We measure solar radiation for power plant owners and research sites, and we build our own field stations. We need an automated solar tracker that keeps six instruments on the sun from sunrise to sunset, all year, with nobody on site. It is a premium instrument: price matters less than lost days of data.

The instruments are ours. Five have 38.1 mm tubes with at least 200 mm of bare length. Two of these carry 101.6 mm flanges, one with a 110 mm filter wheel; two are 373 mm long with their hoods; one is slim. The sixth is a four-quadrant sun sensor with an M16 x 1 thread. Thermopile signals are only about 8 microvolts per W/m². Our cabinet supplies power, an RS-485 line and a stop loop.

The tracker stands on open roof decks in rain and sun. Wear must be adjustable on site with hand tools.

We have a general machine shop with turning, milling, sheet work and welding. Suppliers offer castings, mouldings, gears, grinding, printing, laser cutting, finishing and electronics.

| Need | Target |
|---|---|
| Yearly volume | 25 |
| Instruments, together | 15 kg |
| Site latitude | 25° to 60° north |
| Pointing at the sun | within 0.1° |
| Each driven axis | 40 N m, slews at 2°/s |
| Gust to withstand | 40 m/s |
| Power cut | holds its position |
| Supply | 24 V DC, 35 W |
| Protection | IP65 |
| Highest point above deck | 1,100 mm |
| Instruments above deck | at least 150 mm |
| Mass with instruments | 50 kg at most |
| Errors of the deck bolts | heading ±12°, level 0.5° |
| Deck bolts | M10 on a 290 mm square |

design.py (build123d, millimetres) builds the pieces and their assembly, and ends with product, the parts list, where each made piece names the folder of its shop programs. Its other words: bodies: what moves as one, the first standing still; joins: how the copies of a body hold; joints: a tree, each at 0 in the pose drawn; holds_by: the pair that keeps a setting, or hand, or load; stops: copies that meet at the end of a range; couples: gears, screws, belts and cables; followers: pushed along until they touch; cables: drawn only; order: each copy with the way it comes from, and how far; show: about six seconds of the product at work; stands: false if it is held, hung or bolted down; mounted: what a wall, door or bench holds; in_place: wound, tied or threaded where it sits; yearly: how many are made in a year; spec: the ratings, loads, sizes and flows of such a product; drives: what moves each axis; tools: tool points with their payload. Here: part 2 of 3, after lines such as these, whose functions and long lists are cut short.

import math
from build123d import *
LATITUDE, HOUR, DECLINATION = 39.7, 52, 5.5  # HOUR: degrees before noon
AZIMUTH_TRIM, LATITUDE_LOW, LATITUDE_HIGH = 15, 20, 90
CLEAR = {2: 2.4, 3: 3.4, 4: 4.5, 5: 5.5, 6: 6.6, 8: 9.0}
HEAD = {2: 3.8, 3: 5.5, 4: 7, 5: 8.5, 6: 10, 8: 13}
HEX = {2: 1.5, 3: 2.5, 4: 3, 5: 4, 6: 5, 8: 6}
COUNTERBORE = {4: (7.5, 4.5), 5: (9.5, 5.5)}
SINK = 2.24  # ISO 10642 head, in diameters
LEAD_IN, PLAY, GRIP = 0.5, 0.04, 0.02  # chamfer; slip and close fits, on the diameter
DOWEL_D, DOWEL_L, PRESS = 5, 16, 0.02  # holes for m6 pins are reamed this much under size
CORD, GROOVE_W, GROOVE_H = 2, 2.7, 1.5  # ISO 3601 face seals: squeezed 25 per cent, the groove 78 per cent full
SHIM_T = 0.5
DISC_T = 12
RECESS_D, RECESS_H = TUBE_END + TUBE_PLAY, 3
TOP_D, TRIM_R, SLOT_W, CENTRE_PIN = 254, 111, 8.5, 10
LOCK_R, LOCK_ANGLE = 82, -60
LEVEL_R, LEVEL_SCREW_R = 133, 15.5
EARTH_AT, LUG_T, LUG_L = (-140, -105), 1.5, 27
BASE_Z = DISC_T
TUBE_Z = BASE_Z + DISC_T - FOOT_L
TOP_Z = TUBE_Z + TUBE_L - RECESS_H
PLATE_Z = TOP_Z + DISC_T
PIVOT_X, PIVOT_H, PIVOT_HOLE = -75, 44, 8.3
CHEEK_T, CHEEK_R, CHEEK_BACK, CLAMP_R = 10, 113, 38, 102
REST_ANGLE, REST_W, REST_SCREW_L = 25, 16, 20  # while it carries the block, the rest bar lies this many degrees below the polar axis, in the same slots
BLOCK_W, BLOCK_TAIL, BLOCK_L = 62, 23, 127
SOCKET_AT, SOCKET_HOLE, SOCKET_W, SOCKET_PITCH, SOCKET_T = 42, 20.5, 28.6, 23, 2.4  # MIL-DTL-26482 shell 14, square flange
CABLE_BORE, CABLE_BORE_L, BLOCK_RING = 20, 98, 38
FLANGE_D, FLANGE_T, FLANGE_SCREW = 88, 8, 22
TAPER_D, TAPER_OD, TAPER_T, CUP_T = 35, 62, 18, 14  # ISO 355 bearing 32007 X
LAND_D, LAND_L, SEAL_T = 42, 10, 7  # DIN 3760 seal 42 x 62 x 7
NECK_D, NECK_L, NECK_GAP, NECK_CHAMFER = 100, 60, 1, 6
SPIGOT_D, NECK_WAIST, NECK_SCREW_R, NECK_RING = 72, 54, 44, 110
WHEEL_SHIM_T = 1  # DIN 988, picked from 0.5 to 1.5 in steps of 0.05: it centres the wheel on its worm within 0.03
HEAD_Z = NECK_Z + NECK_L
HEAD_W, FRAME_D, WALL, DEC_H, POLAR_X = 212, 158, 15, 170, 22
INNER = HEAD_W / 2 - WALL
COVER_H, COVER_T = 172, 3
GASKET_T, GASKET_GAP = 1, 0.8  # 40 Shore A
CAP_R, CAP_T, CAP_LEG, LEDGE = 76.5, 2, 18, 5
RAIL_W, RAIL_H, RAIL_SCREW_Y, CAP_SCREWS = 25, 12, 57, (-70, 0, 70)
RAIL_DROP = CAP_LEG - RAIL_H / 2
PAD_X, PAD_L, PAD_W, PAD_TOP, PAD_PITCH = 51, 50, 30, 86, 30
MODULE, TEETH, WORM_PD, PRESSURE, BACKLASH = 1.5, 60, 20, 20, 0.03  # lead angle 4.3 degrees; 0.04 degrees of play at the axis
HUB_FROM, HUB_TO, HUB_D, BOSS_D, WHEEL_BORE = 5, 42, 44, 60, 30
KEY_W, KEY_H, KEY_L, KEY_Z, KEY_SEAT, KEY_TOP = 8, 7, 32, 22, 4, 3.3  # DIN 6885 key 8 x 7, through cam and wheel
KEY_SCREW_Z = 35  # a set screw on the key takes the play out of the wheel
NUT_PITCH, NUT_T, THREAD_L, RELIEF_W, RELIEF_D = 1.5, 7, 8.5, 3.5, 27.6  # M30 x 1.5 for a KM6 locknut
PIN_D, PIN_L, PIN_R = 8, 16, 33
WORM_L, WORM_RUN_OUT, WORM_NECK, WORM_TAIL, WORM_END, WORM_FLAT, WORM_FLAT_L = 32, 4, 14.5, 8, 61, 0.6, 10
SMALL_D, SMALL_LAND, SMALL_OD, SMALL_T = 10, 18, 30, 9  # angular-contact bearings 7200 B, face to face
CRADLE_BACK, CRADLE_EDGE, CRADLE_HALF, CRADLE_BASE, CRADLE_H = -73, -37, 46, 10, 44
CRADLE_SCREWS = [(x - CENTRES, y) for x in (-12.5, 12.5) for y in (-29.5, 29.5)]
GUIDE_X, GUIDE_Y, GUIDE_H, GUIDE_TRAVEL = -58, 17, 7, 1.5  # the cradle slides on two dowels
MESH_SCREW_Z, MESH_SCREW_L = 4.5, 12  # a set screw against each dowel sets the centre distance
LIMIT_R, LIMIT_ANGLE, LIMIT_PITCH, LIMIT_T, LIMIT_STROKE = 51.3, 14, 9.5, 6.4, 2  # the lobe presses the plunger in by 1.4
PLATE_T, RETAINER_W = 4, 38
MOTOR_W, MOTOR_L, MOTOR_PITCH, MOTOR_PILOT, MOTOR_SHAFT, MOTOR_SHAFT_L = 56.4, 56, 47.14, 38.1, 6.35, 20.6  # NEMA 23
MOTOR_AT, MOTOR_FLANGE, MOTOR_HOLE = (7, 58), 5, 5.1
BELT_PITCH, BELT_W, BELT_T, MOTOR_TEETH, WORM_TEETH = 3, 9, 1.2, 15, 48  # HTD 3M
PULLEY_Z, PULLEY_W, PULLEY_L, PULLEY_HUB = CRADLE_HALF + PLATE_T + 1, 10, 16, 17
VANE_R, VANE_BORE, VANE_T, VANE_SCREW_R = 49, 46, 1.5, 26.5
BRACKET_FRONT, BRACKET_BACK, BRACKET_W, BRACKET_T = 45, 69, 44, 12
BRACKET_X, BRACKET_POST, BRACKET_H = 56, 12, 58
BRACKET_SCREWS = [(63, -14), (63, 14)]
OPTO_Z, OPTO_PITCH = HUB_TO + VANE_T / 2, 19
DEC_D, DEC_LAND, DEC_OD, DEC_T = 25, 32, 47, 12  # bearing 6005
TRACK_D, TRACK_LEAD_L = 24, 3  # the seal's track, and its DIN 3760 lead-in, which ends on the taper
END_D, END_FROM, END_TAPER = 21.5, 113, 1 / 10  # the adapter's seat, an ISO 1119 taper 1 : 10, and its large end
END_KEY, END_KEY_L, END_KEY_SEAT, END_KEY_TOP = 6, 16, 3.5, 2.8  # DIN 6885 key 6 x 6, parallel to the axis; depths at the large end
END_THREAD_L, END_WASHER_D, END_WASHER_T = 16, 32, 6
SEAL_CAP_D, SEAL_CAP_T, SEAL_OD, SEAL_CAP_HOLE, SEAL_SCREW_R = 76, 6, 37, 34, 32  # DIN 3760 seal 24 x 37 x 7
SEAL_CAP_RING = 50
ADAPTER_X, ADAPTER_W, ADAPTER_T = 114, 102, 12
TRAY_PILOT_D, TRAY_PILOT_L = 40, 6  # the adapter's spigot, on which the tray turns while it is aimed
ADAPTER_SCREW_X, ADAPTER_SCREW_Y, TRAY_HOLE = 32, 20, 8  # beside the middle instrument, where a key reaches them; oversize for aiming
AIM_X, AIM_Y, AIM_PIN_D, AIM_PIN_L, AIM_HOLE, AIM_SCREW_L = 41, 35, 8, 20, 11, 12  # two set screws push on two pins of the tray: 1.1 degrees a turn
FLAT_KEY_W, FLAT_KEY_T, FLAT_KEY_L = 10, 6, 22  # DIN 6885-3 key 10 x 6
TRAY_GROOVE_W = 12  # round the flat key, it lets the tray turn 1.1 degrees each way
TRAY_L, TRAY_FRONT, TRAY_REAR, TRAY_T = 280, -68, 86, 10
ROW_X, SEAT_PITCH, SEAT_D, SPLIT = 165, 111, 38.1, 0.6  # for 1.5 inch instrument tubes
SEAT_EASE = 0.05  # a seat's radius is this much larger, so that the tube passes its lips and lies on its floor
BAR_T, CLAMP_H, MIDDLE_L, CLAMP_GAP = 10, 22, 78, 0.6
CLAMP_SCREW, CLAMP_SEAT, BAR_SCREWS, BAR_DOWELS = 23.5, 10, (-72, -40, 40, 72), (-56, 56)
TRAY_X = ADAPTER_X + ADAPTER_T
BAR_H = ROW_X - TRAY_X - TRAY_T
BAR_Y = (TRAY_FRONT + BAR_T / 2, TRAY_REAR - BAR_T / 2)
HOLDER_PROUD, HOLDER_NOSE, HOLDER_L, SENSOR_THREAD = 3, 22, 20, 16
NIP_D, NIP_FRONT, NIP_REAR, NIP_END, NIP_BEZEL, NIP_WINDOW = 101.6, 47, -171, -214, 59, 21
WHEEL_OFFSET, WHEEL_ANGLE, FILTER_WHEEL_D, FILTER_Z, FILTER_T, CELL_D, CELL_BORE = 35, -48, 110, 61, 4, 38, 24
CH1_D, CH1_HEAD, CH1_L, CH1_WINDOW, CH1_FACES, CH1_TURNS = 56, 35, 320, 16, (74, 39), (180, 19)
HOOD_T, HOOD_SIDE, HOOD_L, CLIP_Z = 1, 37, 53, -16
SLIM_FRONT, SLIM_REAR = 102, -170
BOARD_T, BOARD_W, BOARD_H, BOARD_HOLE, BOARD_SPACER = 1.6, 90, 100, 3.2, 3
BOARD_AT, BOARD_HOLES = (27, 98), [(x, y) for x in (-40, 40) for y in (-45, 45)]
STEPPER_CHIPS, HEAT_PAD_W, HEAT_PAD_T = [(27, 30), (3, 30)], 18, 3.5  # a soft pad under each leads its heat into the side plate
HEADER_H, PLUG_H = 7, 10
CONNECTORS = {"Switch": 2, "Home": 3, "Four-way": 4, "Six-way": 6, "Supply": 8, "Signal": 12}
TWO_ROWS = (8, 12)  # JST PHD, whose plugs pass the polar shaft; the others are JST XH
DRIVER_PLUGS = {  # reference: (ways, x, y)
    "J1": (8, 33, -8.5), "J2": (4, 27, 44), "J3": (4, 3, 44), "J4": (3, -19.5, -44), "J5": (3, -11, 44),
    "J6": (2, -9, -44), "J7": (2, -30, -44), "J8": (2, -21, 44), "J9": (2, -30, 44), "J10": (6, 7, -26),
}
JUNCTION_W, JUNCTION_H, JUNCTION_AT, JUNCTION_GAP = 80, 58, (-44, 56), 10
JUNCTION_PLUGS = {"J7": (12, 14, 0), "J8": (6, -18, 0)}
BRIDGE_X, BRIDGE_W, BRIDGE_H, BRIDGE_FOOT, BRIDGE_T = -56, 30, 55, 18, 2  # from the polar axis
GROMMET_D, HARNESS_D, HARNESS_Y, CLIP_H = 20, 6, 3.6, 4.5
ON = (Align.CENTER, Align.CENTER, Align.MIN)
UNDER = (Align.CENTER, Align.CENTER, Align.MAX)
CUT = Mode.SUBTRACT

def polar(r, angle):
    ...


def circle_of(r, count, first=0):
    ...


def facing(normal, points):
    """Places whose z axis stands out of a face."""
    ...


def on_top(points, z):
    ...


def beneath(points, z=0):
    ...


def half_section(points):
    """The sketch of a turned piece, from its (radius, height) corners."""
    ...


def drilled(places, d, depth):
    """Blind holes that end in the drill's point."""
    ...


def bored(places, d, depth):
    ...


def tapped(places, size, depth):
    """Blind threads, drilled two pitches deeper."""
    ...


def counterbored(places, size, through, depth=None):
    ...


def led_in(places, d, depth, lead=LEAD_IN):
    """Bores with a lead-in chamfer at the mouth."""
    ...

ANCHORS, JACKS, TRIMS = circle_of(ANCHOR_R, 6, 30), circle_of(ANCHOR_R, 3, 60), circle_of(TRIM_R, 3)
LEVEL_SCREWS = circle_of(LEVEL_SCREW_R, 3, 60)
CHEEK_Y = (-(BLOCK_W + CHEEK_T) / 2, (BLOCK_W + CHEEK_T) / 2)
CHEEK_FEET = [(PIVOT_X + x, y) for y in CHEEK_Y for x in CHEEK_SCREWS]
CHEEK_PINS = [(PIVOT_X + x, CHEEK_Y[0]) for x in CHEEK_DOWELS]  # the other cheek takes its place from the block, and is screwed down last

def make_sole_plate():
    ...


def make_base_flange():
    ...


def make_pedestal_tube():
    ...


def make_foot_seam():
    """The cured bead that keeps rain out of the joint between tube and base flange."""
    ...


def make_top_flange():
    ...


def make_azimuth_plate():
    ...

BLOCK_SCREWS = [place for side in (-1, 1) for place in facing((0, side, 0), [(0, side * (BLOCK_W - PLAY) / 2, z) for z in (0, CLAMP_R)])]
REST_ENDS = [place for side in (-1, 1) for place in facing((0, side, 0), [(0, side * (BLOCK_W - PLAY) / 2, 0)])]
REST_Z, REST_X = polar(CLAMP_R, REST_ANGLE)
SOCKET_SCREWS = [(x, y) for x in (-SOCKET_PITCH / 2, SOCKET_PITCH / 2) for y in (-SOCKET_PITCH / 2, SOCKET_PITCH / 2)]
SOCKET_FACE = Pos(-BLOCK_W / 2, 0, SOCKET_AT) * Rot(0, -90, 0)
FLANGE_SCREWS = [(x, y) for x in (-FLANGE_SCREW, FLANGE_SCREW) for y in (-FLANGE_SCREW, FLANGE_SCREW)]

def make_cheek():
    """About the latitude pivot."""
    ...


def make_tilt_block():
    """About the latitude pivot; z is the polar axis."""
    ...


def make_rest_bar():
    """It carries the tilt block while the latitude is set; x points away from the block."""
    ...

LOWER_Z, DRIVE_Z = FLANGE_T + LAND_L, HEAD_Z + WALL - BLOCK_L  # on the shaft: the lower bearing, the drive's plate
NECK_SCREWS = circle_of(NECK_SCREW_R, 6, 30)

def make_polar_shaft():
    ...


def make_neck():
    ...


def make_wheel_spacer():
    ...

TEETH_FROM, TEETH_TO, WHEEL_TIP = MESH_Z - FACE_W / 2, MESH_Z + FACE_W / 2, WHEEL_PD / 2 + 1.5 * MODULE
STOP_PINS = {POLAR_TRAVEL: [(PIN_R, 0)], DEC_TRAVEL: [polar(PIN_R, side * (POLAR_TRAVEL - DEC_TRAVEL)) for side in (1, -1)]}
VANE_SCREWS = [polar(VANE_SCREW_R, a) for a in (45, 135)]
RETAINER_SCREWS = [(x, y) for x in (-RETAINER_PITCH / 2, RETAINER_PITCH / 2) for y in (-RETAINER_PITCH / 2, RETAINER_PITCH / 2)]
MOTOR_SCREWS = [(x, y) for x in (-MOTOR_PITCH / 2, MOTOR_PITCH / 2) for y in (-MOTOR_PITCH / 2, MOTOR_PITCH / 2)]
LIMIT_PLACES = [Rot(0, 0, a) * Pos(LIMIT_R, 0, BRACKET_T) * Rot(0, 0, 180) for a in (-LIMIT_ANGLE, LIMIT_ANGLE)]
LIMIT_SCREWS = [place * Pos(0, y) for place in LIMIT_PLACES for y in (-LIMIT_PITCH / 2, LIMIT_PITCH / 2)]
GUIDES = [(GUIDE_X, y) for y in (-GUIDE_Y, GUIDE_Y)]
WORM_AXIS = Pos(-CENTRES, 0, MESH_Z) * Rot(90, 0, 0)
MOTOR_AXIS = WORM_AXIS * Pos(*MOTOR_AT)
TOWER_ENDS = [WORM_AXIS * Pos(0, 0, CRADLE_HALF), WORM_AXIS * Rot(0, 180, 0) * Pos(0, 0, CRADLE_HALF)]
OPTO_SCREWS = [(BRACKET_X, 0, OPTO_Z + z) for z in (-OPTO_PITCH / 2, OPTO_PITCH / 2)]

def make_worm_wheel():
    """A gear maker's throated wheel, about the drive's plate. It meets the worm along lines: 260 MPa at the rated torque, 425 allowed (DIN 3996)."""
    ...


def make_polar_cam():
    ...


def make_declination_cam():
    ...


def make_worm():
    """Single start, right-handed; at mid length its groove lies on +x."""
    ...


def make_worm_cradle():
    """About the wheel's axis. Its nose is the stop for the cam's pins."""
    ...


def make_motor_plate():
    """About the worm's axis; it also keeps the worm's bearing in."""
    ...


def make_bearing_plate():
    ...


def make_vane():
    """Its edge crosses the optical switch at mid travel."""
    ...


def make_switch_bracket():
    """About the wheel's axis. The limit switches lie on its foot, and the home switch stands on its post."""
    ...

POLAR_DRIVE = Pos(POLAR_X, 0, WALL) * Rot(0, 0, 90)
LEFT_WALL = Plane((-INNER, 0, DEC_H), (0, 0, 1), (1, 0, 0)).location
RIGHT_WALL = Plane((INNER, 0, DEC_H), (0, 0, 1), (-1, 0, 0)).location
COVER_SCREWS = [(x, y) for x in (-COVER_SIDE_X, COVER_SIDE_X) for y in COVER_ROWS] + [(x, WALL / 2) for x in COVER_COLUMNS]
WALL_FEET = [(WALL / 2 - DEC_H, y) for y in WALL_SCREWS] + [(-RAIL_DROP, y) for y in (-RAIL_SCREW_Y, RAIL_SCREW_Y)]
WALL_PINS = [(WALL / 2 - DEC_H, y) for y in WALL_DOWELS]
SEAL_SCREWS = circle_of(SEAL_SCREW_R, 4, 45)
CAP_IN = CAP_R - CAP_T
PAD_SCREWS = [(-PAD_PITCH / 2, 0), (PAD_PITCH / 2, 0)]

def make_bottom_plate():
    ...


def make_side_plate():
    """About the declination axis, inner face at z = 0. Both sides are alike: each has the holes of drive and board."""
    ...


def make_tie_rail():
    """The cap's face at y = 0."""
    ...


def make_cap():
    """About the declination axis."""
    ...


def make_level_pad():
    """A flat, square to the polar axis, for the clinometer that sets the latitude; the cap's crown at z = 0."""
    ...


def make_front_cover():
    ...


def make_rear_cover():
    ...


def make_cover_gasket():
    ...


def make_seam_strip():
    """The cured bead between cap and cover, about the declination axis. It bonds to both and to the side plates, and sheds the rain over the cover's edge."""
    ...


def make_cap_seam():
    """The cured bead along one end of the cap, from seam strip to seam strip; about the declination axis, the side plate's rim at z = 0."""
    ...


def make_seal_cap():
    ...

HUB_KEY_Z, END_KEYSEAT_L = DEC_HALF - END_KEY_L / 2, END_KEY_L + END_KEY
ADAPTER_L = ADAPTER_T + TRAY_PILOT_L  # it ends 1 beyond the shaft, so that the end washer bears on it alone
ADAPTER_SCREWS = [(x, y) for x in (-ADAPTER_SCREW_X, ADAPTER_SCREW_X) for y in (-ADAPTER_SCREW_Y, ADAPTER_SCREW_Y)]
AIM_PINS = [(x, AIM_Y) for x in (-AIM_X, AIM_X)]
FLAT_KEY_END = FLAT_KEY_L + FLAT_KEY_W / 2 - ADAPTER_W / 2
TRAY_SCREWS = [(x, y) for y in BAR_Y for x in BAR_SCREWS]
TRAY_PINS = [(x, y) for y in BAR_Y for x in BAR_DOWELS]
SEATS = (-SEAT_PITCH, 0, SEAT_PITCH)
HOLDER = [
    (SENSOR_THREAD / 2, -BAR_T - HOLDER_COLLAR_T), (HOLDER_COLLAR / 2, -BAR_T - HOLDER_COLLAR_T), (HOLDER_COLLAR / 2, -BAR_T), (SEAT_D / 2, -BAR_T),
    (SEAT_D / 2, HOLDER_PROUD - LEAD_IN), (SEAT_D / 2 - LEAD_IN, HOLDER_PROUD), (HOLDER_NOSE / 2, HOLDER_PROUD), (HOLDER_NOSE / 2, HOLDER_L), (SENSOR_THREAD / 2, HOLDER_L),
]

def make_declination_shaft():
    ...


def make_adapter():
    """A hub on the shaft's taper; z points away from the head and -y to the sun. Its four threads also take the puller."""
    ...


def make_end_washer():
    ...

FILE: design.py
def make_tray_plate():
    with BuildPart() as plate:
        with Locations((0, TRAY_FRONT, 0)):
            Box(TRAY_L, TRAY_REAR - TRAY_FRONT, TRAY_T, align=(Align.CENTER, Align.MIN, Align.MIN))
        led_in(beneath([(0, 0)]), TRAY_PILOT_D, TRAY_T)
        with BuildSketch():
            SlotCenterPoint((0, TRAY_FRONT), (0, FLAT_KEY_END - FLAT_KEY_W / 2), TRAY_GROOVE_W)
        extrude(amount=FLAT_KEY_T / 2 + 0.2, mode=CUT)
        bored(beneath(ADAPTER_SCREWS), TRAY_HOLE, TRAY_T)
        bored(beneath(AIM_PINS), AIM_PIN_D - PRESS, TRAY_T)
        counterbored(beneath(TRAY_SCREWS), 4, TRAY_T)
        bored(beneath(TRAY_PINS), DOWEL_D - PRESS, TRAY_T)
    return plate.part


def make_clamp_bar():
    """About the middle instrument's axis; x points away from the head."""
    with BuildPart() as bar:
        with BuildSketch():
            with Locations((-BAR_H, 0)):
                Rectangle(BAR_H - SPLIT / 2, TRAY_L, align=(Align.MIN, Align.CENTER))
            with Locations(*[(SEAT_EASE, y) for y in SEATS]):
                Circle(SEAT_D / 2 + SEAT_EASE, mode=CUT)
        extrude(amount=BAR_T / 2, both=True)
        tapped(facing((-1, 0, 0), [(-BAR_H, y, 0) for y in BAR_SCREWS]), 4, 12)
        drilled(facing((-1, 0, 0), [(-BAR_H, y, 0) for y in BAR_DOWELS]), DOWEL_D + GRIP, 10)
        tapped(facing((1, 0, 0), [(-SPLIT / 2, y + dy, 0) for y in SEATS for dy in (-CLAMP_SCREW, CLAMP_SCREW)]), 4, 11)
    return bar.part


def instrument_clamp(start, end):
    """About the instrument's axis, from start to end along the bar."""
    with BuildPart() as clamp:
        with BuildSketch():
            with Locations((SPLIT / 2, start)):
                Rectangle(CLAMP_H - SPLIT / 2, end - start, align=Align.MIN)
            with Locations((-SEAT_EASE, 0)):
                Circle(SEAT_D / 2 + SEAT_EASE, mode=CUT)
        extrude(amount=BAR_T / 2, both=True)
        counterbored(facing((1, 0, 0), [(CLAMP_H, y, 0) for y in (-CLAMP_SCREW, CLAMP_SCREW)]), 4, CLAMP_H, CLAMP_H - CLAMP_SEAT)
    return clamp.part


def make_middle_clamp():
    return instrument_clamp(-MIDDLE_L / 2, MIDDLE_L / 2)


def make_end_clamp():
    return instrument_clamp(MIDDLE_L / 2 + CLAMP_GAP - SEAT_PITCH, TRAY_L / 2 - SEAT_PITCH)


def make_sensor_holder():
    with BuildPart() as holder:
        revolve(half_section(HOLDER), Axis.Z)
    return holder.part


# ================================================================ boards
def make_driver_board():
    with BuildPart() as board:
        Box(BOARD_W, BOARD_H, BOARD_T, align=ON)
        bored(on_top(BOARD_HOLES, BOARD_T), BOARD_HOLE, BOARD_T)
    return board.part


def make_junction_board():
    with BuildPart() as board:
        Box(JUNCTION_W, JUNCTION_H, BOARD_T, align=ON)
    return board.part


# ================================================================ bought: standard parts
def hex_socket(z, across, depth):
    with BuildSketch(Plane.XY.offset(z), mode=Mode.PRIVATE) as socket:
        RegularPolygon(across / 2, 6, major_radius=False)
    extrude(socket.sketch, -depth, mode=CUT)


def shank(d, length):
    return [(0, -length), (0.39 * d, -length), (d / 2, 0.11 * d - length)]


def make_cap_screw(d, length):
    r = HEAD[d] / 2
    with BuildPart() as screw:
        revolve(half_section([*shank(d, length), (d / 2, 0), (r, 0), (r, 0.9 * d), (0.9 * r, d), (0, d)]), Axis.Z)
        hex_socket(d, HEX[d], 0.55 * d)
    return screw.part


def make_flat_screw(d, length):
    with BuildPart() as screw:
        revolve(half_section([*shank(d, length), (d / 2, (1 - SINK) * d / 2), (SINK * d / 2, 0), (0, 0)]), Axis.Z)
        hex_socket(0, {3: 2, 4: 2.5, 6: 4}[d], 0.44 * d)
    return screw.part


def make_button_screw(d, length):
    r, h = {3: 2.85, 4: 3.8, 8: 7}[d], 0.55 * d
    with BuildPart() as screw:
        revolve(half_section([*shank(d, length), (d / 2, 0), (r, 0), (r, 0.15 * h), (0.8 * r, 0.6 * h), (0.45 * r, h), (0, h)]), Axis.Z)
        hex_socket(h, {3: 2, 4: 2.5, 8: 5}[d], 0.6 * h)
    return screw.part


def make_set_screw(d, length):
    with BuildPart() as screw:
        revolve(half_section([*shank(d, length), (d / 2, 0), (0, 0)]), Axis.Z)
        hex_socket(0, d / 2, d / 2)
    return screw.part


def make_ring(bore, outside, height):
    with BuildPart() as ring:
        Cylinder(outside / 2, height, align=ON)
        Hole(bore / 2)
    return ring.part


def raceway(r, width):
    """Corners of the groove in which a ball bearing's balls tie its two rings together."""
    return [(r, 0.3 * width), (r - 0.6, 0.3 * width + 0.6), (r - 0.6, 0.7 * width - 0.6), (r, 0.7 * width)]


def make_inner_ring(bore, land, width):
    with BuildPart() as ring:
        revolve(half_section([(bore / 2, 0), (land / 2, 0), *raceway(land / 2, width), (land / 2, width), (bore / 2, width)]), Axis.Z)
    return ring.part


def make_outer_ring(land, outside, width):
    """With its balls and seals."""
    r = (land + PLAY) / 2
    with BuildPart() as ring:
        revolve(half_section([(outside / 2, 0), (r, 0), *raceway(r, width), (r, width), (outside / 2, width)]), Axis.Z)
    return ring.part


def make_o_ring(bore):
    with BuildPart() as ring:
        Torus((bore + CORD) / 2, CORD / 2)
    return ring.part


def make_dowel(d, length):
    with BuildPart() as dowel:
        Cylinder(d / 2, length, align=ON)
        chamfer(dowel.edges().filter_by(GeomType.CIRCLE), d / 10)
    return dowel.part


def make_key(length, width, height):
    with BuildPart() as key:
        with BuildSketch():
            SlotOverall(length, width)
        extrude(amount=height)
    return key.part


def make_hub_key():
    """Its round end, on -x, lies toward the head."""
    with BuildPart() as key:
        with BuildSketch() as outline:
            Rectangle(END_KEY_L, END_KEY)
            fillet(outline.vertices().group_by(Axis.X)[0], END_KEY / 2 - 0.05)
        extrude(amount=END_KEY)
    return key.part


def make_flat_key():
    with BuildPart() as key:
        Box(FLAT_KEY_W, FLAT_KEY_L, FLAT_KEY_T, align=(Align.CENTER, Align.MIN, Align.CENTER))
    return key.part


def make_thin_nut():
    with BuildPart() as nut:
        with BuildSketch():
            RegularPolygon(7.5, 6, major_radius=False)
            Circle(6, mode=CUT)
        extrude(amount=3)
    return nut.part


def make_locknut():
    with BuildPart() as nut:
        revolve(half_section([(WHEEL_BORE / 2, 0), (19, 0), (22.5, 2), (22.5, NUT_T), (WHEEL_BORE / 2, NUT_T)]), Axis.Z)
        with PolarLocations(22.5, 4):
            Box(4, 5, NUT_T, align=ON, mode=CUT)
    return nut.part


def make_taper_cone():
    """Inner ring with its rollers; its back face at z = 0."""
    with BuildPart() as cone:
        revolve(half_section([(TAPER_D / 2, 0), (23, 0), (23, 2), (28, 2.5), (28.45, TAPER_T - CUP_T), (24.9, TAPER_T - 1), (20.5, TAPER_T - 1), (20.5, TAPER_T), (TAPER_D / 2, TAPER_T)]), Axis.Z)
    return cone.part


def make_taper_cup():
    with BuildPart() as cup:
        revolve(half_section([(28.5, TAPER_T - CUP_T), (TAPER_OD / 2, TAPER_T - CUP_T), (TAPER_OD / 2, TAPER_T), (24.7, TAPER_T)]), Axis.Z)
    return cup.part


def make_lip_seal(shaft, outside):
    """Its closed side at z = 0; the lip is drawn as moulded, smaller than the shaft."""
    r, R = shaft / 2, outside / 2
    with BuildPart() as seal:
        revolve(half_section([(r + 0.6, 0), (R, 0), (R, SEAL_T), (R - 1.5, SEAL_T), (R - 1.5, 1.5), (r + 2, 1.5), (r + 2, 5.5), (r + 0.6, 5.5), (r - 0.2, 4.5), (r + 0.6, 2.5)]), Axis.Z)
    return seal.part


# ================================================================ bought: drive units
def pulley_radius(teeth):
    return teeth * BELT_PITCH / (2 * math.pi) - 0.38


def make_stator():
    with BuildPart() as stator:
        with BuildSketch() as frame:
            Rectangle(MOTOR_W, MOTOR_W)
            chamfer(frame.vertices(), 3)
        extrude(amount=-MOTOR_L)
        with BuildSketch(Plane.XY.offset(-MOTOR_FLANGE)):  # the corners are hollow behind the flange
            with GridLocations(MOTOR_PITCH + 10, MOTOR_PITCH + 10, 2, 2):
                RectangleRounded(20, 20, 5)
        extrude(amount=-MOTOR_L, mode=CUT)
        Cylinder(MOTOR_PILOT / 2, 1.6, align=ON)
        with Locations((0, MOTOR_W / 2, 7 - MOTOR_L)):
            Box(14, 8, 9)  # lead outlet
        bored(on_top([(0, 0)], -8), 34.3, MOTOR_L - 16)
        bored(on_top([(0, 0)], 1.6), MOTOR_SHAFT + 0.05, MOTOR_L - 1)
        bored(on_top(MOTOR_SCREWS, 0), MOTOR_HOLE, MOTOR_FLANGE)
    return stator.part


def make_rotor():
    with BuildPart() as rotor:
        with Locations((0, 0, MOTOR_SHAFT_L)):
            Cylinder(MOTOR_SHAFT / 2, MOTOR_SHAFT_L + MOTOR_L - 4, align=UNDER)
        with Locations((0, 0, -8.05)):
            Cylinder(17, MOTOR_L - 16.1, align=UNDER)
        with Locations((0, MOTOR_SHAFT / 2 - 0.5, MOTOR_SHAFT_L)):
            Box(MOTOR_SHAFT, 1, 15, align=(Align.CENTER, Align.MIN, Align.MAX), mode=CUT)
    return rotor.part


def pulley_rim(teeth, bore):
    r = pulley_radius(teeth)
    with BuildSketch(mode=Mode.PRIVATE) as rim:
        Circle(r)
        with PolarLocations(r - 0.3, teeth):
            Circle(0.95, mode=CUT)
        Circle(bore / 2, mode=CUT)
    return rim.sketch


def make_motor_pulley():
    with BuildPart() as pulley:
        extrude(pulley_rim(MOTOR_TEETH, MOTOR_SHAFT), PULLEY_W)
        with Locations((0, 0, PULLEY_W)):
            Cylinder(PULLEY_HUB / 2, PULLEY_L - PULLEY_W, align=ON)
        Cylinder(PULLEY_HUB / 2, 0.7, align=UNDER)  # flange
        Hole(MOTOR_SHAFT / 2)
        bored(facing((0, 1, 0), [(0, PULLEY_HUB / 2, (PULLEY_W + PULLEY_L) / 2)]), 3, PULLEY_HUB / 2)
    return pulley.part


def make_worm_pulley():
    """No hub and no flanges, so that the belt comes off between it and the wall."""
    with BuildPart() as pulley:
        extrude(pulley_rim(WORM_TEETH, WORM_TAIL), PULLEY_W)
        bored(facing((0, 1, 0), [(0, pulley_radius(WORM_TEETH), PULLEY_W / 2)]), 4, pulley_radius(WORM_TEETH))
    return pulley.part


def make_belt():
    """Its back, on the tips of both pulleys; about the worm's axis."""
    span, heading = math.hypot(*MOTOR_AT), math.degrees(math.atan2(MOTOR_AT[1], MOTOR_AT[0]))
    wrap = math.degrees(math.acos((pulley_radius(WORM_TEETH) - pulley_radius(MOTOR_TEETH)) / span))
    with BuildPart() as belt:
        with BuildSketch():
            for back, mode in ((BELT_T, Mode.ADD), (0, CUT)):
                large = [Vector(polar(pulley_radius(WORM_TEETH) + back, heading + a)) for a in (wrap, 180, -wrap)]
                small = [Vector(MOTOR_AT) + polar(pulley_radius(MOTOR_TEETH) + back, heading + a) for a in (-wrap, 0, wrap)]
                with BuildLine():
                    ThreePointArc(*large)
                    Line(large[-1], small[0])
                    ThreePointArc(*small)
                    Line(small[-1], large[0])
                make_face(mode=mode)
        extrude(amount=BELT_W)
    return belt.part


def make_limit_switch():
    """Between its two holes; the plunger points to +x."""
    with BuildPart() as switch:
        with Locations((2.5, 0, 0)):
            Box(10, 20, LIMIT_T, align=ON)
        bored(facing((1, 0, 0), [(7.5, 0, LIMIT_T / 2)]), 4.05, 3)
        bored(facing((1, 0, 0), [(4.5, 0, LIMIT_T / 2)]), 5.05, 1 + LIMIT_STROKE)
        bored(on_top([(0, -LIMIT_PITCH / 2), (0, LIMIT_PITCH / 2)], LIMIT_T), CLEAR[2], LIMIT_T)
    return switch.part


def make_limit_plunger():
    """The switch's face at z = 0."""
    with BuildPart() as plunger:
        revolve(half_section([(0, -4), (2.5, -4), (2.5, -3), (2, -3), (2, 0.5), (0, 0.5)]), Axis.Z)
        with Locations((0, 0, 0.5)):
            Sphere(2)
    return plunger.part


def make_optical_switch():
    """Its mounting face at x = 0, the middle of the slot at z = 0."""
    back = (Align.MAX, Align.CENTER, Align.CENTER)
    with BuildPart() as switch:
        Box(2.5, 7, 25, align=back)
        Box(12, 7, 13, align=back)
        with Locations((-4, 0, 0)):
            Box(9, 7, 5, align=back, mode=CUT)
        bored(facing((1, 0, 0), [(0, 0, z) for z in (-OPTO_PITCH / 2, OPTO_PITCH / 2)]), CLEAR[3], 2.5)
    return switch.part


# ================================================================ bought: connectors and fittings
def header_size(ways):
    """Length and width of a JST PHD or XH header."""
    return (ways + 2, 5) if ways in TWO_ROWS else ((ways + 1) * 2.5, 5.8)


def make_header(ways):
    length, width = header_size(ways)
    with BuildPart() as header:
        Box(length, width, HEADER_H, align=ON)
        with Locations((0, 0, 2)):
            Box(length - 1.6, width - 1.6, HEADER_H, align=ON, mode=CUT)
            with Locations((0, 0.4 - width / 2, 0)):
                Box(1.5, 1, HEADER_H, align=ON, mode=CUT)  # polarising slot
    return header.part


def make_plug(ways):
    length, width = header_size(ways)
    with BuildPart() as plug:
        with Locations((0, 0, 2)):
            Box(length - 1.7, width - 1.7, PLUG_H - 2, align=ON)
            with Locations((0, 0.6 - width / 2, 0)):
                Box(1.3, 0.8, PLUG_H - 2, align=ON)
    return plug.part


def make_heat_pad():
    with BuildPart() as pad:
        Box(HEAT_PAD_W, HEAT_PAD_W, HEAT_PAD_T, align=ON)
    return pad.part


def make_earth_lug():
    """Its barrel points to -x."""
    with BuildPart() as lug:
        with BuildSketch():
            Circle(6.5)
            Rectangle(LUG_L / 2, 8, align=(Align.MAX, Align.CENTER))
            Circle(3.2, mode=CUT)
        extrude(amount=LUG_T)
        with Locations(Pos(-LUG_L, 0, 4.2) * Rot(0, 90, 0)):
            Cylinder(4.2, LUG_L / 2 + 2, align=ON)
    return lug.part


def make_sensor_socket():
    """The male half, IEC 61076-2-101; the cover's inner face at z = 0."""
    with BuildPart() as socket:
        revolve(half_section([(0, -JUNCTION_GAP), (6.5, -JUNCTION_GAP), (6.5, -3), (8.5, -3), (8.5, 0), (6, 0), (6, 14), (4.1, 14), (4.1, 6), (0, 6)]), Axis.Z)
    return socket.part


def make_sensor_plug():
    with BuildPart() as plug:
        revolve(half_section([(0, 6), (4, 6), (4, 14), (6, 14), (6, 8), (7.5, 8), (7.5, 20), (6.5, 21), (6.5, 34), (4, 42), (0, 42)]), Axis.Z)
    return plug.part


def make_base_socket():
    """With its flange gasket; the block's face at z = 0."""
    with BuildPart() as socket:
        with BuildSketch():
            RectangleRounded(SOCKET_W, SOCKET_W, 2.8)
            with Locations(*SOCKET_SCREWS):
                Circle(3.1 / 2, mode=CUT)
        extrude(amount=SOCKET_T)
        revolve(half_section([(0, -10), (10, -10), (10, 0), (11.1, 0), (11.1, 13.4), (8.8, 13.4), (8.8, 5), (0, 5)]), Axis.Z)
    return socket.part


def make_base_plug():
    with BuildPart() as plug:
        revolve(half_section([(0, 5), (8.75, 5), (8.75, 13.4), (11.15, 13.4), (11.15, 4.6), (14.7, 4.6), (14.7, 20), (11, 21), (11, 30), (9, 38), (0, 38)]), Axis.Z)
    return plug.part


def make_grommet():
    """The bridge's upper face at z = 0."""
    r, lip = GROMMET_D / 2, 1.5
    with BuildPart() as grommet:
        revolve(half_section([(0, -BRIDGE_T - lip), (r + 1, -BRIDGE_T - lip), (r + 1, -BRIDGE_T), (r, -BRIDGE_T), (r, 0), (r + 3, 0), (r + 3, lip), (0, lip)]), Axis.Z)
        bored(on_top([(0, -HARNESS_Y), (0, HARNESS_Y)], lip), HARNESS_D, BRIDGE_T + 2 * lip)
    return grommet.part


def make_lead_clip():
    """The leads run along x."""
    with BuildPart() as clip:
        Box(12, 12, 1, align=ON)
        with Locations((0, 0, CLIP_H)):
            Cylinder(4.2, 6, rotation=(0, 90, 0))
            Cylinder(3.2, 6, rotation=(0, 90, 0), mode=CUT)
    return clip.part


def make_vent():
    with BuildPart() as vent:
        revolve(half_section([(0, -8), (6, -8), (6, 0), (8.5, 0), (8.5, 4), (7, 6), (0, 6)]), Axis.Z)
    return vent.part


def make_sachet():
    with BuildPart() as sachet:
        Box(50, 30, 5, align=UNDER)
        fillet(sachet.edges().group_by(Axis.Z)[0], 2)
    return sachet.part


def make_bubble_level():
    with BuildPart() as level:
        revolve(half_section([(0, 0), (18.5, 0), (18.5, 3), (12.5, 3), (12.5, 12), (11.5, 13), (10, 13), (10, 9), (0, 9)]), Axis.Z)
        bored(on_top(LEVEL_SCREWS, 3), CLEAR[3], 3)
    return level.part


# ================================================================ bought: instruments
def make_flanged_pyrheliometer():
    r, R = SEAT_D / 2, NIP_D / 2
    with BuildPart() as body:
        revolve(half_section([
            (0, NIP_END), (r - 2, NIP_END), (r, NIP_END + 2), (r, NIP_REAR - 4), (R, NIP_REAR - 4), (R, NIP_REAR), (r, NIP_REAR), (r, NIP_FRONT - 3), (R, NIP_FRONT - 3),
            (R, NIP_FRONT), (24, NIP_FRONT), (24, NIP_BEZEL - 3), (23, NIP_BEZEL - 2), (NIP_WINDOW / 2 + 1.5, NIP_BEZEL - 2), (NIP_WINDOW / 2, NIP_BEZEL - 3),
            (NIP_WINDOW / 2, NIP_BEZEL - 5), (0, NIP_BEZEL - 5)]), Axis.Z)
        with Locations((0, 0, NIP_BEZEL - 2)):
            with PolarLocations(19, 8, 46):
                Cone(2.2, 1.2, 1.5, align=ON)  # the bezel's screws
        with Locations((0, 0, NIP_REAR)):
            with PolarLocations(43, 3, 90):
                Cylinder(6, 4, align=ON)  # mounting studs
                Cylinder(3, 9, align=ON)
        bored(on_top([(WHEEL_OFFSET, 0)], NIP_FRONT), 3, 3)
        bored(on_top([(-44, 0)], NIP_FRONT), 2.5, 3)  # sight
        bored(on_top([(-44, 0)], NIP_REAR), 4, 0.5)  # target
    return body.part


def make_glass(d, t):
    with BuildPart() as glass:
        Cylinder(d / 2, t, align=ON)
    return glass.part


def make_filter_post():
    """The pyrheliometer's front flange at z = 0."""
    wheel = FILTER_Z - NIP_FRONT
    top = wheel + FILTER_T
    with BuildPart() as post:
        revolve(half_section([(0, -3), (1.5, -3), (1.5, 0), (6, 0), (6, wheel), (3, wheel), (3, top), (2.5, top), (2.5, top + 4), (2, top + 4.5), (0, top + 4.5)]), Axis.Z)
        with BuildSketch(Plane.XY.offset(top)):  # its nut
            RegularPolygon(4.5, 6, major_radius=False)
        extrude(amount=3)
    return post.part


def make_filter_wheel():
    with BuildPart() as wheel:
        Cylinder(FILTER_WHEEL_D / 2, FILTER_T, align=ON)
        Hole(3.03)
        bored(on_top(circle_of(WHEEL_OFFSET, 4), FILTER_T), CELL_BORE + 2, FILTER_T)
    return wheel.part


def make_filter_cell():
    with BuildPart() as cell:
        revolve(half_section([(CELL_BORE / 2, -FILTER_T), (CELL_BORE / 2 + 1, -FILTER_T), (CELL_BORE / 2 + 1, 0), (CELL_D / 2, 0), (CELL_D / 2, 3), (CELL_BORE / 2, 3)]), Axis.Z)
        with Locations((0, 0, 3)):
            with GridLocations(0, 32, 1, 2):
                Cone(1.8, 1, 1, align=ON)  # screws
    return cell.part


def make_hooded_pyrheliometer():
    """Its face at z = 0; the sights stand on +x."""
    r, R = SEAT_D / 2, CH1_D / 2
    with BuildPart() as body:
        revolve(half_section([(0, -CH1_L), (r - 1, -CH1_L), (r, 1 - CH1_L), (r, -CH1_HEAD), (R, -CH1_HEAD), (R, 0), (13, 0), (13, -0.8), (10.5, -0.8), (CH1_WINDOW / 2, -2), (CH1_WINDOW / 2, -4), (0, -4)]), Axis.Z)
        for z in (-CH1_HEAD - 3, 10 - CH1_L):
            with BuildSketch(Plane.XY.offset(z)) as sight:
                Rectangle(46, 22, align=(Align.MIN, Align.CENTER))
                chamfer(sight.vertices().group_by(Axis.X)[-1], 5)
            extrude(amount=3)
        with PolarLocations(23, 2, 75):
            Cylinder(3.5, 1.5, align=ON)  # the face's slotted screws
            with Locations((0, 0, 1.5)):
                Box(7, 1, 1, align=UNDER, mode=CUT)
        bored(on_top([(40, 0)], -CH1_HEAD), 1.5, 3)  # the front sight's pinhole
        bored(on_top([(40, 0)], 13 - CH1_L), 3, 0.5)  # its target
        bored(on_top([polar(22, 0), polar(23, 160)], 0), 3, 3)
    return body.part


def make_hood():
    """A slit sleeve, cut on the slant; its long side on +y."""
    R = CH1_D / 2 + HOOD_T
    with BuildPart() as hood:
        with BuildSketch(Plane.YZ):
            with BuildLine():
                Polyline((-R - 1, -2), (-R - 1, -CH1_HEAD), (R + 1, -CH1_HEAD), (R + 1, HOOD_L))
                ThreePointArc((R + 1, HOOD_L), (0, HOOD_SIDE), (-R - 1, -2))
            make_face()
        extrude(amount=R + 1, both=True)
        Cylinder(R, 4 * R, mode=Mode.INTERSECT)
        Hole(CH1_D / 2)
        with Locations((0, -R, 0)):
            Box(4, 6, 4 * R, mode=CUT)
    return hood.part


def make_hose_clip():
    R = CH1_D / 2 + HOOD_T
    with BuildPart() as clip:
        Cylinder(R + 0.6, 9)
        with Locations((0, -R - 4, 0)):
            Cylinder(4, 13, rotation=(0, 90, 0))
            with Locations((0, 2.5, 0)):
                Box(13, 5, 7)
            Cylinder(2, 22, rotation=(0, 90, 0))
            with Locations((10, 0, 0)):
                Cylinder(3.5, 4, rotation=(0, 90, 0))
        Hole(R)
    return clip.part


def make_slim_tube():
    with BuildPart() as tube:
        with Locations((0, 0, SLIM_REAR)):
            Cylinder(SEAT_D / 2, SLIM_FRONT - 3 - SLIM_REAR, align=ON)
    return tube.part


def make_slim_nose():
    """Its front plate's face at z = 0; the sight stands on -x."""
    with BuildPart() as nose:
        with BuildSketch():
            Circle(SEAT_D / 2)
            Rectangle(31, 11, align=(Align.MAX, Align.CENTER))
        extrude(amount=-3)
        Cylinder(9.5, 15, align=ON)
        with PolarLocations(15, 4):
            Cone(2.5, 1.6, 1.5, align=ON)  # screws
        bored(on_top([(0, 0)], 15), 9, 2)
        bored(on_top([(-26, 0)], 0), 1.5, 3)
    return nose.part


def make_sun_sensor():
    """The holder's nose at z = 0."""
    with BuildPart() as sensor:
        revolve(half_section([(0, -32), (6, -32), (6, -14), (SENSOR_THREAD / 2, -14), (SENSOR_THREAD / 2, 0), (HOLDER_NOSE / 2, 0), (HOLDER_NOSE / 2, 6), (10, 7), (8, 7), (7, 5.5), (3, 5.5), (3, 3), (0, 3)]), Axis.Z)
    return sensor.part


PIVOT = Pos(PIVOT_X, 0, PLATE_Z + DISC_T + PIVOT_H)
TILT = PIVOT * Rot(0, 90 - LATITUDE, 0)
REST = PIVOT * Rot(0, 90 - LATITUDE_LOW, 0) * Pos(REST_X, 0, REST_Z)  # at the slots' lower end
LATITUDE_SCREWS = [TILT * p for p in BLOCK_SCREWS] + [REST * p for p in REST_ENDS]
SHAFT = TILT * Pos(0, 0, BLOCK_L)
BOX = TILT * Pos(0, 0, HEAD_Z) * Rot(0, 0, HOUR - 90) * Pos(-POLAR_X, 0, 0)
NECK = BOX * Pos(POLAR_X, 0, -NECK_L)
CROWN = BOX * Pos(0, 0, DEC_H)
TRAYS = CROWN * Rot(-DECLINATION, 0, 0)

WALLS = [BOX * LEFT_WALL, BOX * RIGHT_WALL]
SIDES = [TRAYS * Rot(0, -90, 0), TRAYS * Rot(0, 90, 0)]
COVERS = [BOX * Rot(0, 0, a) * Pos(0, -FRAME_D / 2 - GASKET_GAP, 0) * Rot(90, 0, 0) for a in (0, 180)]
RAILS = [CROWN * Rot(0, 0, a) * Pos(0, -CAP_IN, -RAIL_DROP) for a in (0, 180)]
DRIVES = [BOX * POLAR_DRIVE, WALLS[0]]
WHEEL_TURNS = (-HOUR, -DECLINATION)
WHEELS = [drive * Rot(0, 0, a) for drive, a in zip(DRIVES, WHEEL_TURNS)]
WORMS = [drive * WORM_AXIS * Rot(0, 0, -TEETH * a) for drive, a in zip(DRIVES, WHEEL_TURNS)]
MOTORS = [drive * MOTOR_AXIS * Pos(0, 0, CRADLE_HALF) for drive in DRIVES]
LIMITS = [drive * place for drive in DRIVES for place in LIMIT_PLACES]
PLUNGERS = [switch * Pos(7.5, 0, LIMIT_T / 2) * Rot(0, 90, 0) for switch in LIMITS]
BRIDGE = BOX * Pos(POLAR_X, 0, WALL)
RAIL_Z = DEC_H - RAIL_DROP + RAIL_H / 2 + CLIP_H  # where clipped leads run
FLOOR_CLIPS = [BOX * Pos(61, 66, WALL)]
RAIL_CLIPS = [BOX * Pos(x, y, RAIL_Z - CLIP_H) for y in (-RAIL_SCREW_Y, RAIL_SCREW_Y) for x in (-20, 30)]
TAPERS = [Pos(0, 0, LOWER_Z), Pos(0, 0, DRIVE_Z) * Rot(180, 0, 0)]
BARS = [TRAYS * Pos(side * ROW_X, y, 0) * Rot(90, 0, 0) * Rot(0, 0, 90 - 90 * side) for side in (-1, 1) for y in BAR_Y]
DRIVER = BOX * Plane((INNER - BOARD_SPACER, *BOARD_AT), (0, -1, 0), (-1, 0, 0)).location
JUNCTION = BOX * Pos(JUNCTION_AT[0], FRAME_D / 2 + GASKET_GAP - JUNCTION_GAP, JUNCTION_AT[1]) * Rot(90, 0, 0)
HEADERS = {n: [board * Pos(x, y, BOARD_T) for board, plugs in ((DRIVER, DRIVER_PLUGS), (JUNCTION, JUNCTION_PLUGS)) for ways, x, y in plugs.values() if ways == n] for n in CONNECTORS.values()}
BASE_SOCKET = TILT * SOCKET_FACE


def seat(side, k):
    """An instrument's place on the left (-1) or right (1) tray; z points to the sun."""
    return TRAYS * Pos(side * ROW_X, TRAY_FRONT, SEATS[k]) * Rot(90, 0, 0)


NIPS = [seat(-1, 0) * Rot(0, 0, 90), seat(1, 2) * Rot(0, 0, WHEEL_ANGLE)]
CH1S = [seat(side, 1) * Pos(0, 0, z) for side, z in zip((-1, 1), CH1_FACES)]
FILTERS = NIPS[1] * Pos(WHEEL_OFFSET, 0, FILTER_Z)
CELLS = [FILTERS * Rot(0, 0, a) * Pos(WHEEL_OFFSET, 0, FILTER_T) for a in (180, 270, 0, 90)]

if __name__ == "__main__":
    cheek, side_plate, wheel, worm, cradle = make_cheek(), make_side_plate(), make_worm_wheel(), make_worm(), make_worm_cradle()
    motor_plate, bearing_plate, vane, bracket = make_motor_plate(), make_bearing_plate(), make_vane(), make_switch_bracket()
    rail, gasket, strip, cap_seam, seal_cap = make_tie_rail(), make_cover_gasket(), make_seam_strip(), make_cap_seam(), make_seal_cap()
    adapter, tray_plate, bar, middle_clamp, end_clamp = make_adapter(), make_tray_plate(), make_clamp_bar(), make_middle_clamp(), make_end_clamp()
    cap_screw = {size: make_cap_screw(*size) for size in ((2, 12), (3, 10), (4, 10), (4, 16), (4, 20), (5, 20), (6, 12), (6, 22), (6, 25), (6, 30), (8, 25), (8, 35))}
    flat_screw = {size: make_flat_screw(*size) for size in ((3, 10), (4, 12), (6, 20))}
    button_screw = {size: make_button_screw(*size) for size in ((3, 6), (3, 8), (4, 10), (8, 20), (8, 25))}
    washer = {4: make_ring(4.3, 9, 0.8), 5: make_ring(5.3, 10, 1), 6: make_ring(6.4, 18, 1.6), 8: make_ring(8.4, 24, 2)}
    trim_washer, board_spacer, thin_nut = make_ring(8.4, 30, 2), make_ring(3.2, 6, BOARD_SPACER), make_thin_nut()
    set_screw = {size: make_set_screw(*size) for size in ((3, 5), (4, MESH_SCREW_L), (4, 16), (5, 12), (8, REST_SCREW_L))}
    worm_shim, dec_shim, cap_ring, lead_clip = make_ring(22, SMALL_OD - 0.1, SHIM_T), make_ring(37, DEC_OD - 0.1, SHIM_T), make_o_ring(SEAL_CAP_RING), make_lead_clip()
    dowel, stop_pin, locknut = make_dowel(DOWEL_D, DOWEL_L), make_dowel(PIN_D, PIN_L), make_locknut()
    wheel_key, hub_key, flat_key = make_key(KEY_L, KEY_W, KEY_H), make_hub_key(), make_flat_key()
    end_washer, aim_pin = make_end_washer(), make_dowel(AIM_PIN_D, AIM_PIN_L)
    cone, cup, dec_seal = make_taper_cone(), make_taper_cup(), make_lip_seal(TRACK_D, SEAL_OD)
    dec_inner, dec_outer = make_inner_ring(DEC_D, DEC_LAND, DEC_T), make_outer_ring(DEC_LAND, DEC_OD, DEC_T)
    worm_inner, worm_outer = make_inner_ring(SMALL_D, SMALL_LAND, SMALL_T), make_outer_ring(SMALL_LAND, SMALL_OD, SMALL_T)
    stator, rotor, belt = make_stator(), make_rotor(), make_belt()
    limit_switch, plunger, optical_switch = make_limit_switch(), make_limit_plunger(), make_optical_switch()
    motor_pulley, worm_pulley = make_motor_pulley(), make_worm_pulley()
    header, plug = {n: make_header(n) for n in HEADERS}, {n: make_plug(n) for n in HEADERS}
    sensor_socket, sensor_plug, heat_pad = make_sensor_socket(), make_sensor_plug(), make_heat_pad()
    nip, nip_window, cell, colour_filter = make_flanged_pyrheliometer(), make_glass(NIP_WINDOW, 1), make_filter_cell(), make_glass(CELL_BORE, 2)
    ch1, ch1_window, hood, clip = make_hooded_pyrheliometer(), make_glass(CH1_WINDOW, 2), make_hood(), make_hose_clip()
    key_up, to_y, hub_z = Plane((0, 0, 0), (0, 0, 1), (0, -1, 0)).location, Rot(-90, 0, 0), PULLEY_Z + (PULLEY_W + PULLEY_L) / 2
    dec_shaft = WHEELS[1] * Pos(0, 0, INNER)

    assembly = Compound(children=[
        # pedestal
        Location() * make_sole_plate(),  # Sole plate-1
        Pos(0, 0, BASE_Z) * make_base_flange(),  # Base flange-1
        Pos(0, 0, TUBE_Z) * make_pedestal_tube(),  # Pedestal tube-1
        Pos(0, 0, TOP_Z) * make_top_flange(),  # Top flange-1
        Pos(0, 0, BASE_Z + DISC_T) * make_foot_seam(),  # Foot seam-1
        *[p * washer[6] for p in on_top(ANCHORS, BASE_Z + DISC_T)],  # Anchor washer
        *[p * cap_screw[6, 25] for p in on_top(ANCHORS, BASE_Z + DISC_T + 1.6)],  # Anchor screw
        *[p * cap_screw[8, 35] for p in on_top(JACKS, BASE_Z + 35)],  # Levelling screw
        Pos(LEVEL_R, 0, BASE_Z + DISC_T) * make_bubble_level(),  # Bubble level-1
        Pos(LEVEL_R, 0, BASE_Z + DISC_T + 9) * make_glass(20, 3),  # Level vial-1
        *[Pos(LEVEL_R, 0) * p * button_screw[3, 8] for p in on_top(LEVEL_SCREWS, BASE_Z + DISC_T + 3)],  # Level screw
        Pos(*EARTH_AT, DISC_T) * make_earth_lug(),  # Earth lug-1
        Pos(*EARTH_AT, DISC_T + LUG_T) * make_ring(6.4, 12, 1.6),  # Earth washer-1
        Pos(*EARTH_AT, DISC_T + LUG_T + 1.6) * cap_screw[6, 12],  # Earth screw-1
        Pos(0, 0, TOP_Z + RECESS_H) * make_dowel(CENTRE_PIN, DOWEL_L),  # Centre pin-1
        *[p * trim_washer for p in on_top(TRIMS, PLATE_Z + DISC_T)],  # Trim washer
        *[p * cap_screw[8, 25] for p in on_top(TRIMS, PLATE_Z + DISC_T + 2)],  # Trim screw
        # latitude bracket
        Pos(0, 0, PLATE_Z) * make_azimuth_plate(),  # Azimuth plate-1
        Pos(*polar(LOCK_R, LOCK_ANGLE), PLATE_Z + 30) * cap_screw[6, 30],  # Heading screw-1
        *[PIVOT * Pos(0, y, 0) * Rot(90, 0, 0) * cheek for y in CHEEK_Y],  # Cheek
        *[p * dowel for p in on_top(CHEEK_PINS, PLATE_Z + DISC_T - DOWEL_L / 2)],  # Cheek dowel
        *[p * cap_screw[5, 20] for p in beneath(CHEEK_FEET, PLATE_Z + COUNTERBORE[5][1])],  # Cheek screw
        TILT * make_tilt_block(),  # Tilt block-1
        *[p * Pos(0, 0, CHEEK_T) * washer[8] for p in LATITUDE_SCREWS],  # Latitude washer
        *[p * Pos(0, 0, CHEEK_T + 2) * button_screw[8, 25] for p in LATITUDE_SCREWS],  # Latitude screw
        REST * make_rest_bar(),  # Rest bar-1
        REST * Pos(BLOCK_W / 2 + REST_SCREW_L - REST_X, 0, 0) * Rot(0, 90, 0) * set_screw[8, REST_SCREW_L],  # Rest screw-1
        BASE_SOCKET * make_base_socket(),  # Base socket-1
        *[BASE_SOCKET * p * button_screw[3, 8] for p in on_top(SOCKET_SCREWS, SOCKET_T)],  # Socket screw
        BASE_SOCKET * make_base_plug(),  # Base plug-1
        # polar bearing
        SHAFT * Pos(0, 0, -GROOVE_H / 2) * make_o_ring(BLOCK_RING),  # Block ring-1
        SHAFT * make_polar_shaft(),  # Polar shaft-1
        *[SHAFT * p * flat_screw[6, 20] for p in on_top(FLANGE_SCREWS, FLANGE_T)],  # Shaft screw
        *[SHAFT * p * cone for p in TAPERS],  # Polar cone
        *[SHAFT * p * cup for p in TAPERS],  # Polar cup
        NECK * make_lip_seal(LAND_D, TAPER_OD),  # Polar seal-1
        NECK * make_neck(),  # Neck-1
        WHEELS[0] * make_ring(TAPER_D, 45, WHEEL_SHIM_T),  # Wheel shim-1
        WHEELS[0] * Pos(0, 0, WHEEL_SHIM_T) * make_wheel_spacer(),  # Wheel spacer-1
        # head
        NECK * Pos(0, 0, NECK_L + GROOVE_H / 2) * make_o_ring(NECK_RING),  # Neck ring-1
        BOX * make_bottom_plate(),  # Bottom plate-1
        *[NECK * p * cap_screw[5, 20] for p in on_top(NECK_SCREWS, NECK_L + WALL - COUNTERBORE[5][1])],  # Neck screw
        *[w * side_plate for w in WALLS],  # Side plate
        *[w * p * dowel for w in WALLS for p in on_top(WALL_PINS, -DOWEL_L / 2)],  # Frame dowel
        *[w * p * cap_screw[5, 20] for w in WALLS for p in beneath(WALL_FEET, COUNTERBORE[5][1] - WALL)],  # Frame screw
        *[r * rail for r in RAILS],  # Tie rail
        CROWN * make_cap(),  # Cap-1
        *[r * p * button_screw[3, 8] for r in RAILS for p in facing((0, -1, 0), [(x, -CAP_T, 0) for x in CAP_SCREWS])],  # Cap screw
        CROWN * Pos(PAD_X, 0, CAP_R) * make_level_pad(),  # Level pad-1
        *[CROWN * Pos(PAD_X, 0) * p * button_screw[3, 6] for p in beneath(PAD_SCREWS, CAP_IN - 0.03)],  # Pad screw
        *[c * Pos(0, 0, -GASKET_GAP) * gasket for c in COVERS],  # Cover gasket
        *[CROWN * Rot(0, 0, a) * strip for a in (0, 180)],  # Seam strip
        *[w * Pos(0, 0, -LEDGE) * cap_seam for w in WALLS],  # Cap seam
        COVERS[0] * make_front_cover(),  # Front cover-1
        COVERS[1] * make_rear_cover(),  # Rear cover-1
        *[c * p * flat_screw[4, 12] for c in COVERS for p in on_top(COVER_SCREWS, COVER_T)],  # Cover screw
        # the two drives: polar first, then declination
        *[w * wheel for w in WHEELS],  # Worm wheel
        *[w * Pos(0, KEY_SEAT - WHEEL_BORE / 2, KEY_Z) * key_up * wheel_key for w in WHEELS],  # Wheel key
        *[w * Pos(0, KEY_SEAT - WHEEL_BORE / 2 - KEY_H - 12, KEY_SCREW_Z) * Rot(90, 0, 0) * set_screw[5, 12] for w in WHEELS],  # Wheel set screw
        *[w * Pos(0, 0, HUB_TO) * locknut for w in WHEELS],  # Locknut
        WHEELS[0] * make_polar_cam(),  # Polar cam-1
        WHEELS[1] * make_declination_cam(),  # Declination cam-1
        *[w * Pos(*p, TEETH_FROM - PIN_L) * stop_pin for w, pins in zip(WHEELS, STOP_PINS.values()) for p in pins],  # Stop pin
        *[w * Pos(0, 0, HUB_TO) * vane for w in WHEELS],  # Vane
        *[w * p * button_screw[3, 6] for w in WHEELS for p in on_top(VANE_SCREWS, HUB_TO + VANE_T)],  # Vane screw
        *[d * cradle for d in DRIVES],  # Worm cradle
        *[d * p * dowel for d in DRIVES for p in on_top(GUIDES, GUIDE_H - DOWEL_L)],  # Guide dowel
        *[d * p * set_screw[4, MESH_SCREW_L] for d in DRIVES for p in facing((-1, 0, 0), [(x - DOWEL_D / 2 - MESH_SCREW_L, y, MESH_SCREW_Z) for x, y in GUIDES])],  # Mesh screw
        *[d * p * washer[5] for d in DRIVES for p in on_top(CRADLE_SCREWS, CRADLE_BASE)],  # Cradle washer
        *[d * p * cap_screw[5, 20] for d in DRIVES for p in on_top(CRADLE_SCREWS, CRADLE_BASE + 1)],  # Cradle screw
        *[w * worm for w in WORMS],  # Worm
        *[d * end * Pos(0, 0, -SHIM_T - SMALL_T) * worm_inner for d in DRIVES for end in TOWER_ENDS],  # Worm bearing inner
        *[d * end * Pos(0, 0, -SHIM_T - SMALL_T) * worm_outer for d in DRIVES for end in TOWER_ENDS],  # Worm bearing outer
        *[d * end * Pos(0, 0, -SHIM_T) * worm_shim for d in DRIVES for end in TOWER_ENDS],  # Worm shim
        *[d * TOWER_ENDS[0] * motor_plate for d in DRIVES],  # Motor plate
        *[d * TOWER_ENDS[1] * bearing_plate for d in DRIVES],  # Bearing plate
        *[d * end * p * flat_screw[3, 10] for d in DRIVES for end in TOWER_ENDS for p in on_top(RETAINER_SCREWS, PLATE_T)],  # Retainer screw
        *[m * stator for m in MOTORS],  # Stator
        *[m * rotor for m in MOTORS],  # Rotor
        *[m * p * washer[4] for m in MOTORS for p in beneath(MOTOR_SCREWS, -MOTOR_FLANGE)],  # Motor washer
        *[m * p * cap_screw[4, 10] for m in MOTORS for p in beneath(MOTOR_SCREWS, -MOTOR_FLANGE - 0.8)],  # Motor screw
        *[d * MOTOR_AXIS * Pos(0, 0, PULLEY_Z) * motor_pulley for d in DRIVES],  # Motor pulley
        *[w * Pos(0, 0, PULLEY_Z) * worm_pulley for w in WORMS],  # Worm pulley
        *[d * MOTOR_AXIS * Pos(0, MOTOR_SHAFT / 2 - 0.5 + 5, hub_z) * to_y * set_screw[3, 5] for d in DRIVES],  # Motor set screw
        *[w * Pos(0, WORM_TAIL / 2 - WORM_FLAT + 16, PULLEY_Z + PULLEY_W / 2) * to_y * set_screw[4, 16] for w in WORMS],  # Worm set screw
        *[d * WORM_AXIS * Pos(0, 0, PULLEY_Z + (PULLEY_W - BELT_W) / 2) * belt for d in DRIVES],  # Belt
        *[p * limit_switch for p in LIMITS],  # Limit switch
        *[p * plunger for p in PLUNGERS],  # Limit plunger
        *[d * p * Pos(0, 0, LIMIT_T) * cap_screw[2, 12] for d in DRIVES for p in LIMIT_SCREWS],  # Limit screw
        *[d * bracket for d in DRIVES],  # Switch bracket
        *[d * p * cap_screw[4, 16] for d in DRIVES for p in on_top(BRACKET_SCREWS, BRACKET_T - COUNTERBORE[4][1])],  # Bracket screw
        *[d * Pos(BRACKET_X, 0, OPTO_Z) * optical_switch for d in DRIVES],  # Home switch
        *[d * Pos(-2.5, 0, 0) * p * button_screw[3, 8] for d in DRIVES for p in facing((-1, 0, 0), OPTO_SCREWS)],  # Home screw
        # declination shaft
        dec_shaft * make_declination_shaft(),  # Declination shaft-1
        *[w * Pos(0, 0, -DEC_T) * dec_inner for w in WALLS],  # Shaft bearing inner
        *[w * Pos(0, 0, -DEC_T) * dec_outer for w in WALLS],  # Shaft bearing outer
        *[w * Pos(0, 0, -DEC_T - SHIM_T) * dec_shim for w in WALLS],  # Shaft shim
        *[w * Pos(0, 0, GROOVE_H / 2 - WALL) * cap_ring for w in WALLS],  # Seal cap ring
        *[w * Pos(0, 0, -WALL) * Rot(180, 0, 0) * seal_cap for w in WALLS],  # Seal cap
        *[w * Pos(0, 0, -WALL - SEAL_CAP_T) * dec_seal for w in WALLS],  # Shaft seal
        *[w * p * flat_screw[4, 12] for w in WALLS for p in beneath(SEAL_SCREWS, -WALL - SEAL_CAP_T)],  # Seal cap screw
        # trays: left first, then right
        *[dec_shaft * Rot(0, a, 0) * Pos(0, END_KEY_SEAT - END_D / 2, HUB_KEY_Z) * key_up * hub_key for a in (180, 0)],  # Hub key
        *[s * Pos(0, 0, ADAPTER_X) * adapter for s in SIDES],  # Adapter
        *[s * Pos(0, 0, ADAPTER_X + ADAPTER_L) * end_washer for s in SIDES],  # End washer
        *[s * Pos(0, 0, ADAPTER_X + ADAPTER_L + END_WASHER_T) * button_screw[8, 20] for s in SIDES],  # End screw
        *[s * Pos(0, -ADAPTER_W / 2, TRAY_X) * flat_key for s in SIDES],  # Tray key
        *[s * Pos(0, 0, TRAY_X) * tray_plate for s in SIDES],  # Tray plate
        *[s * p * washer[6] for s in SIDES for p in on_top(ADAPTER_SCREWS, TRAY_X + TRAY_T)],  # Tray washer
        *[s * p * cap_screw[6, 22] for s in SIDES for p in on_top(ADAPTER_SCREWS, TRAY_X + TRAY_T + 1.6)],  # Tray screw
        *[s * p * aim_pin for s in SIDES for p in on_top(AIM_PINS, TRAY_X + TRAY_T - AIM_PIN_L)],  # Aiming pin
        *[s * Pos(x, y + AIM_PIN_D / 2 + AIM_SCREW_L, TRAY_X - ADAPTER_T / 2) * to_y * set_screw[5, AIM_SCREW_L] for s in SIDES for x, y in AIM_PINS],  # Aiming screw
        *[s * p * dowel for s in SIDES for p in on_top(TRAY_PINS, TRAY_X + TRAY_T - DOWEL_L / 2)],  # Bar dowel
        *[b * bar for b in BARS],  # Clamp bar
        *[s * p * cap_screw[4, 16] for s in SIDES for p in beneath(TRAY_SCREWS, TRAY_X + COUNTERBORE[4][1])],  # Bar screw
        *[b * middle_clamp for b in BARS],  # Middle clamp
        *[b * Rot(a, 0, 0) * Pos(0, SEAT_PITCH) * end_clamp for b in BARS for a in (0, 180)],  # End clamp
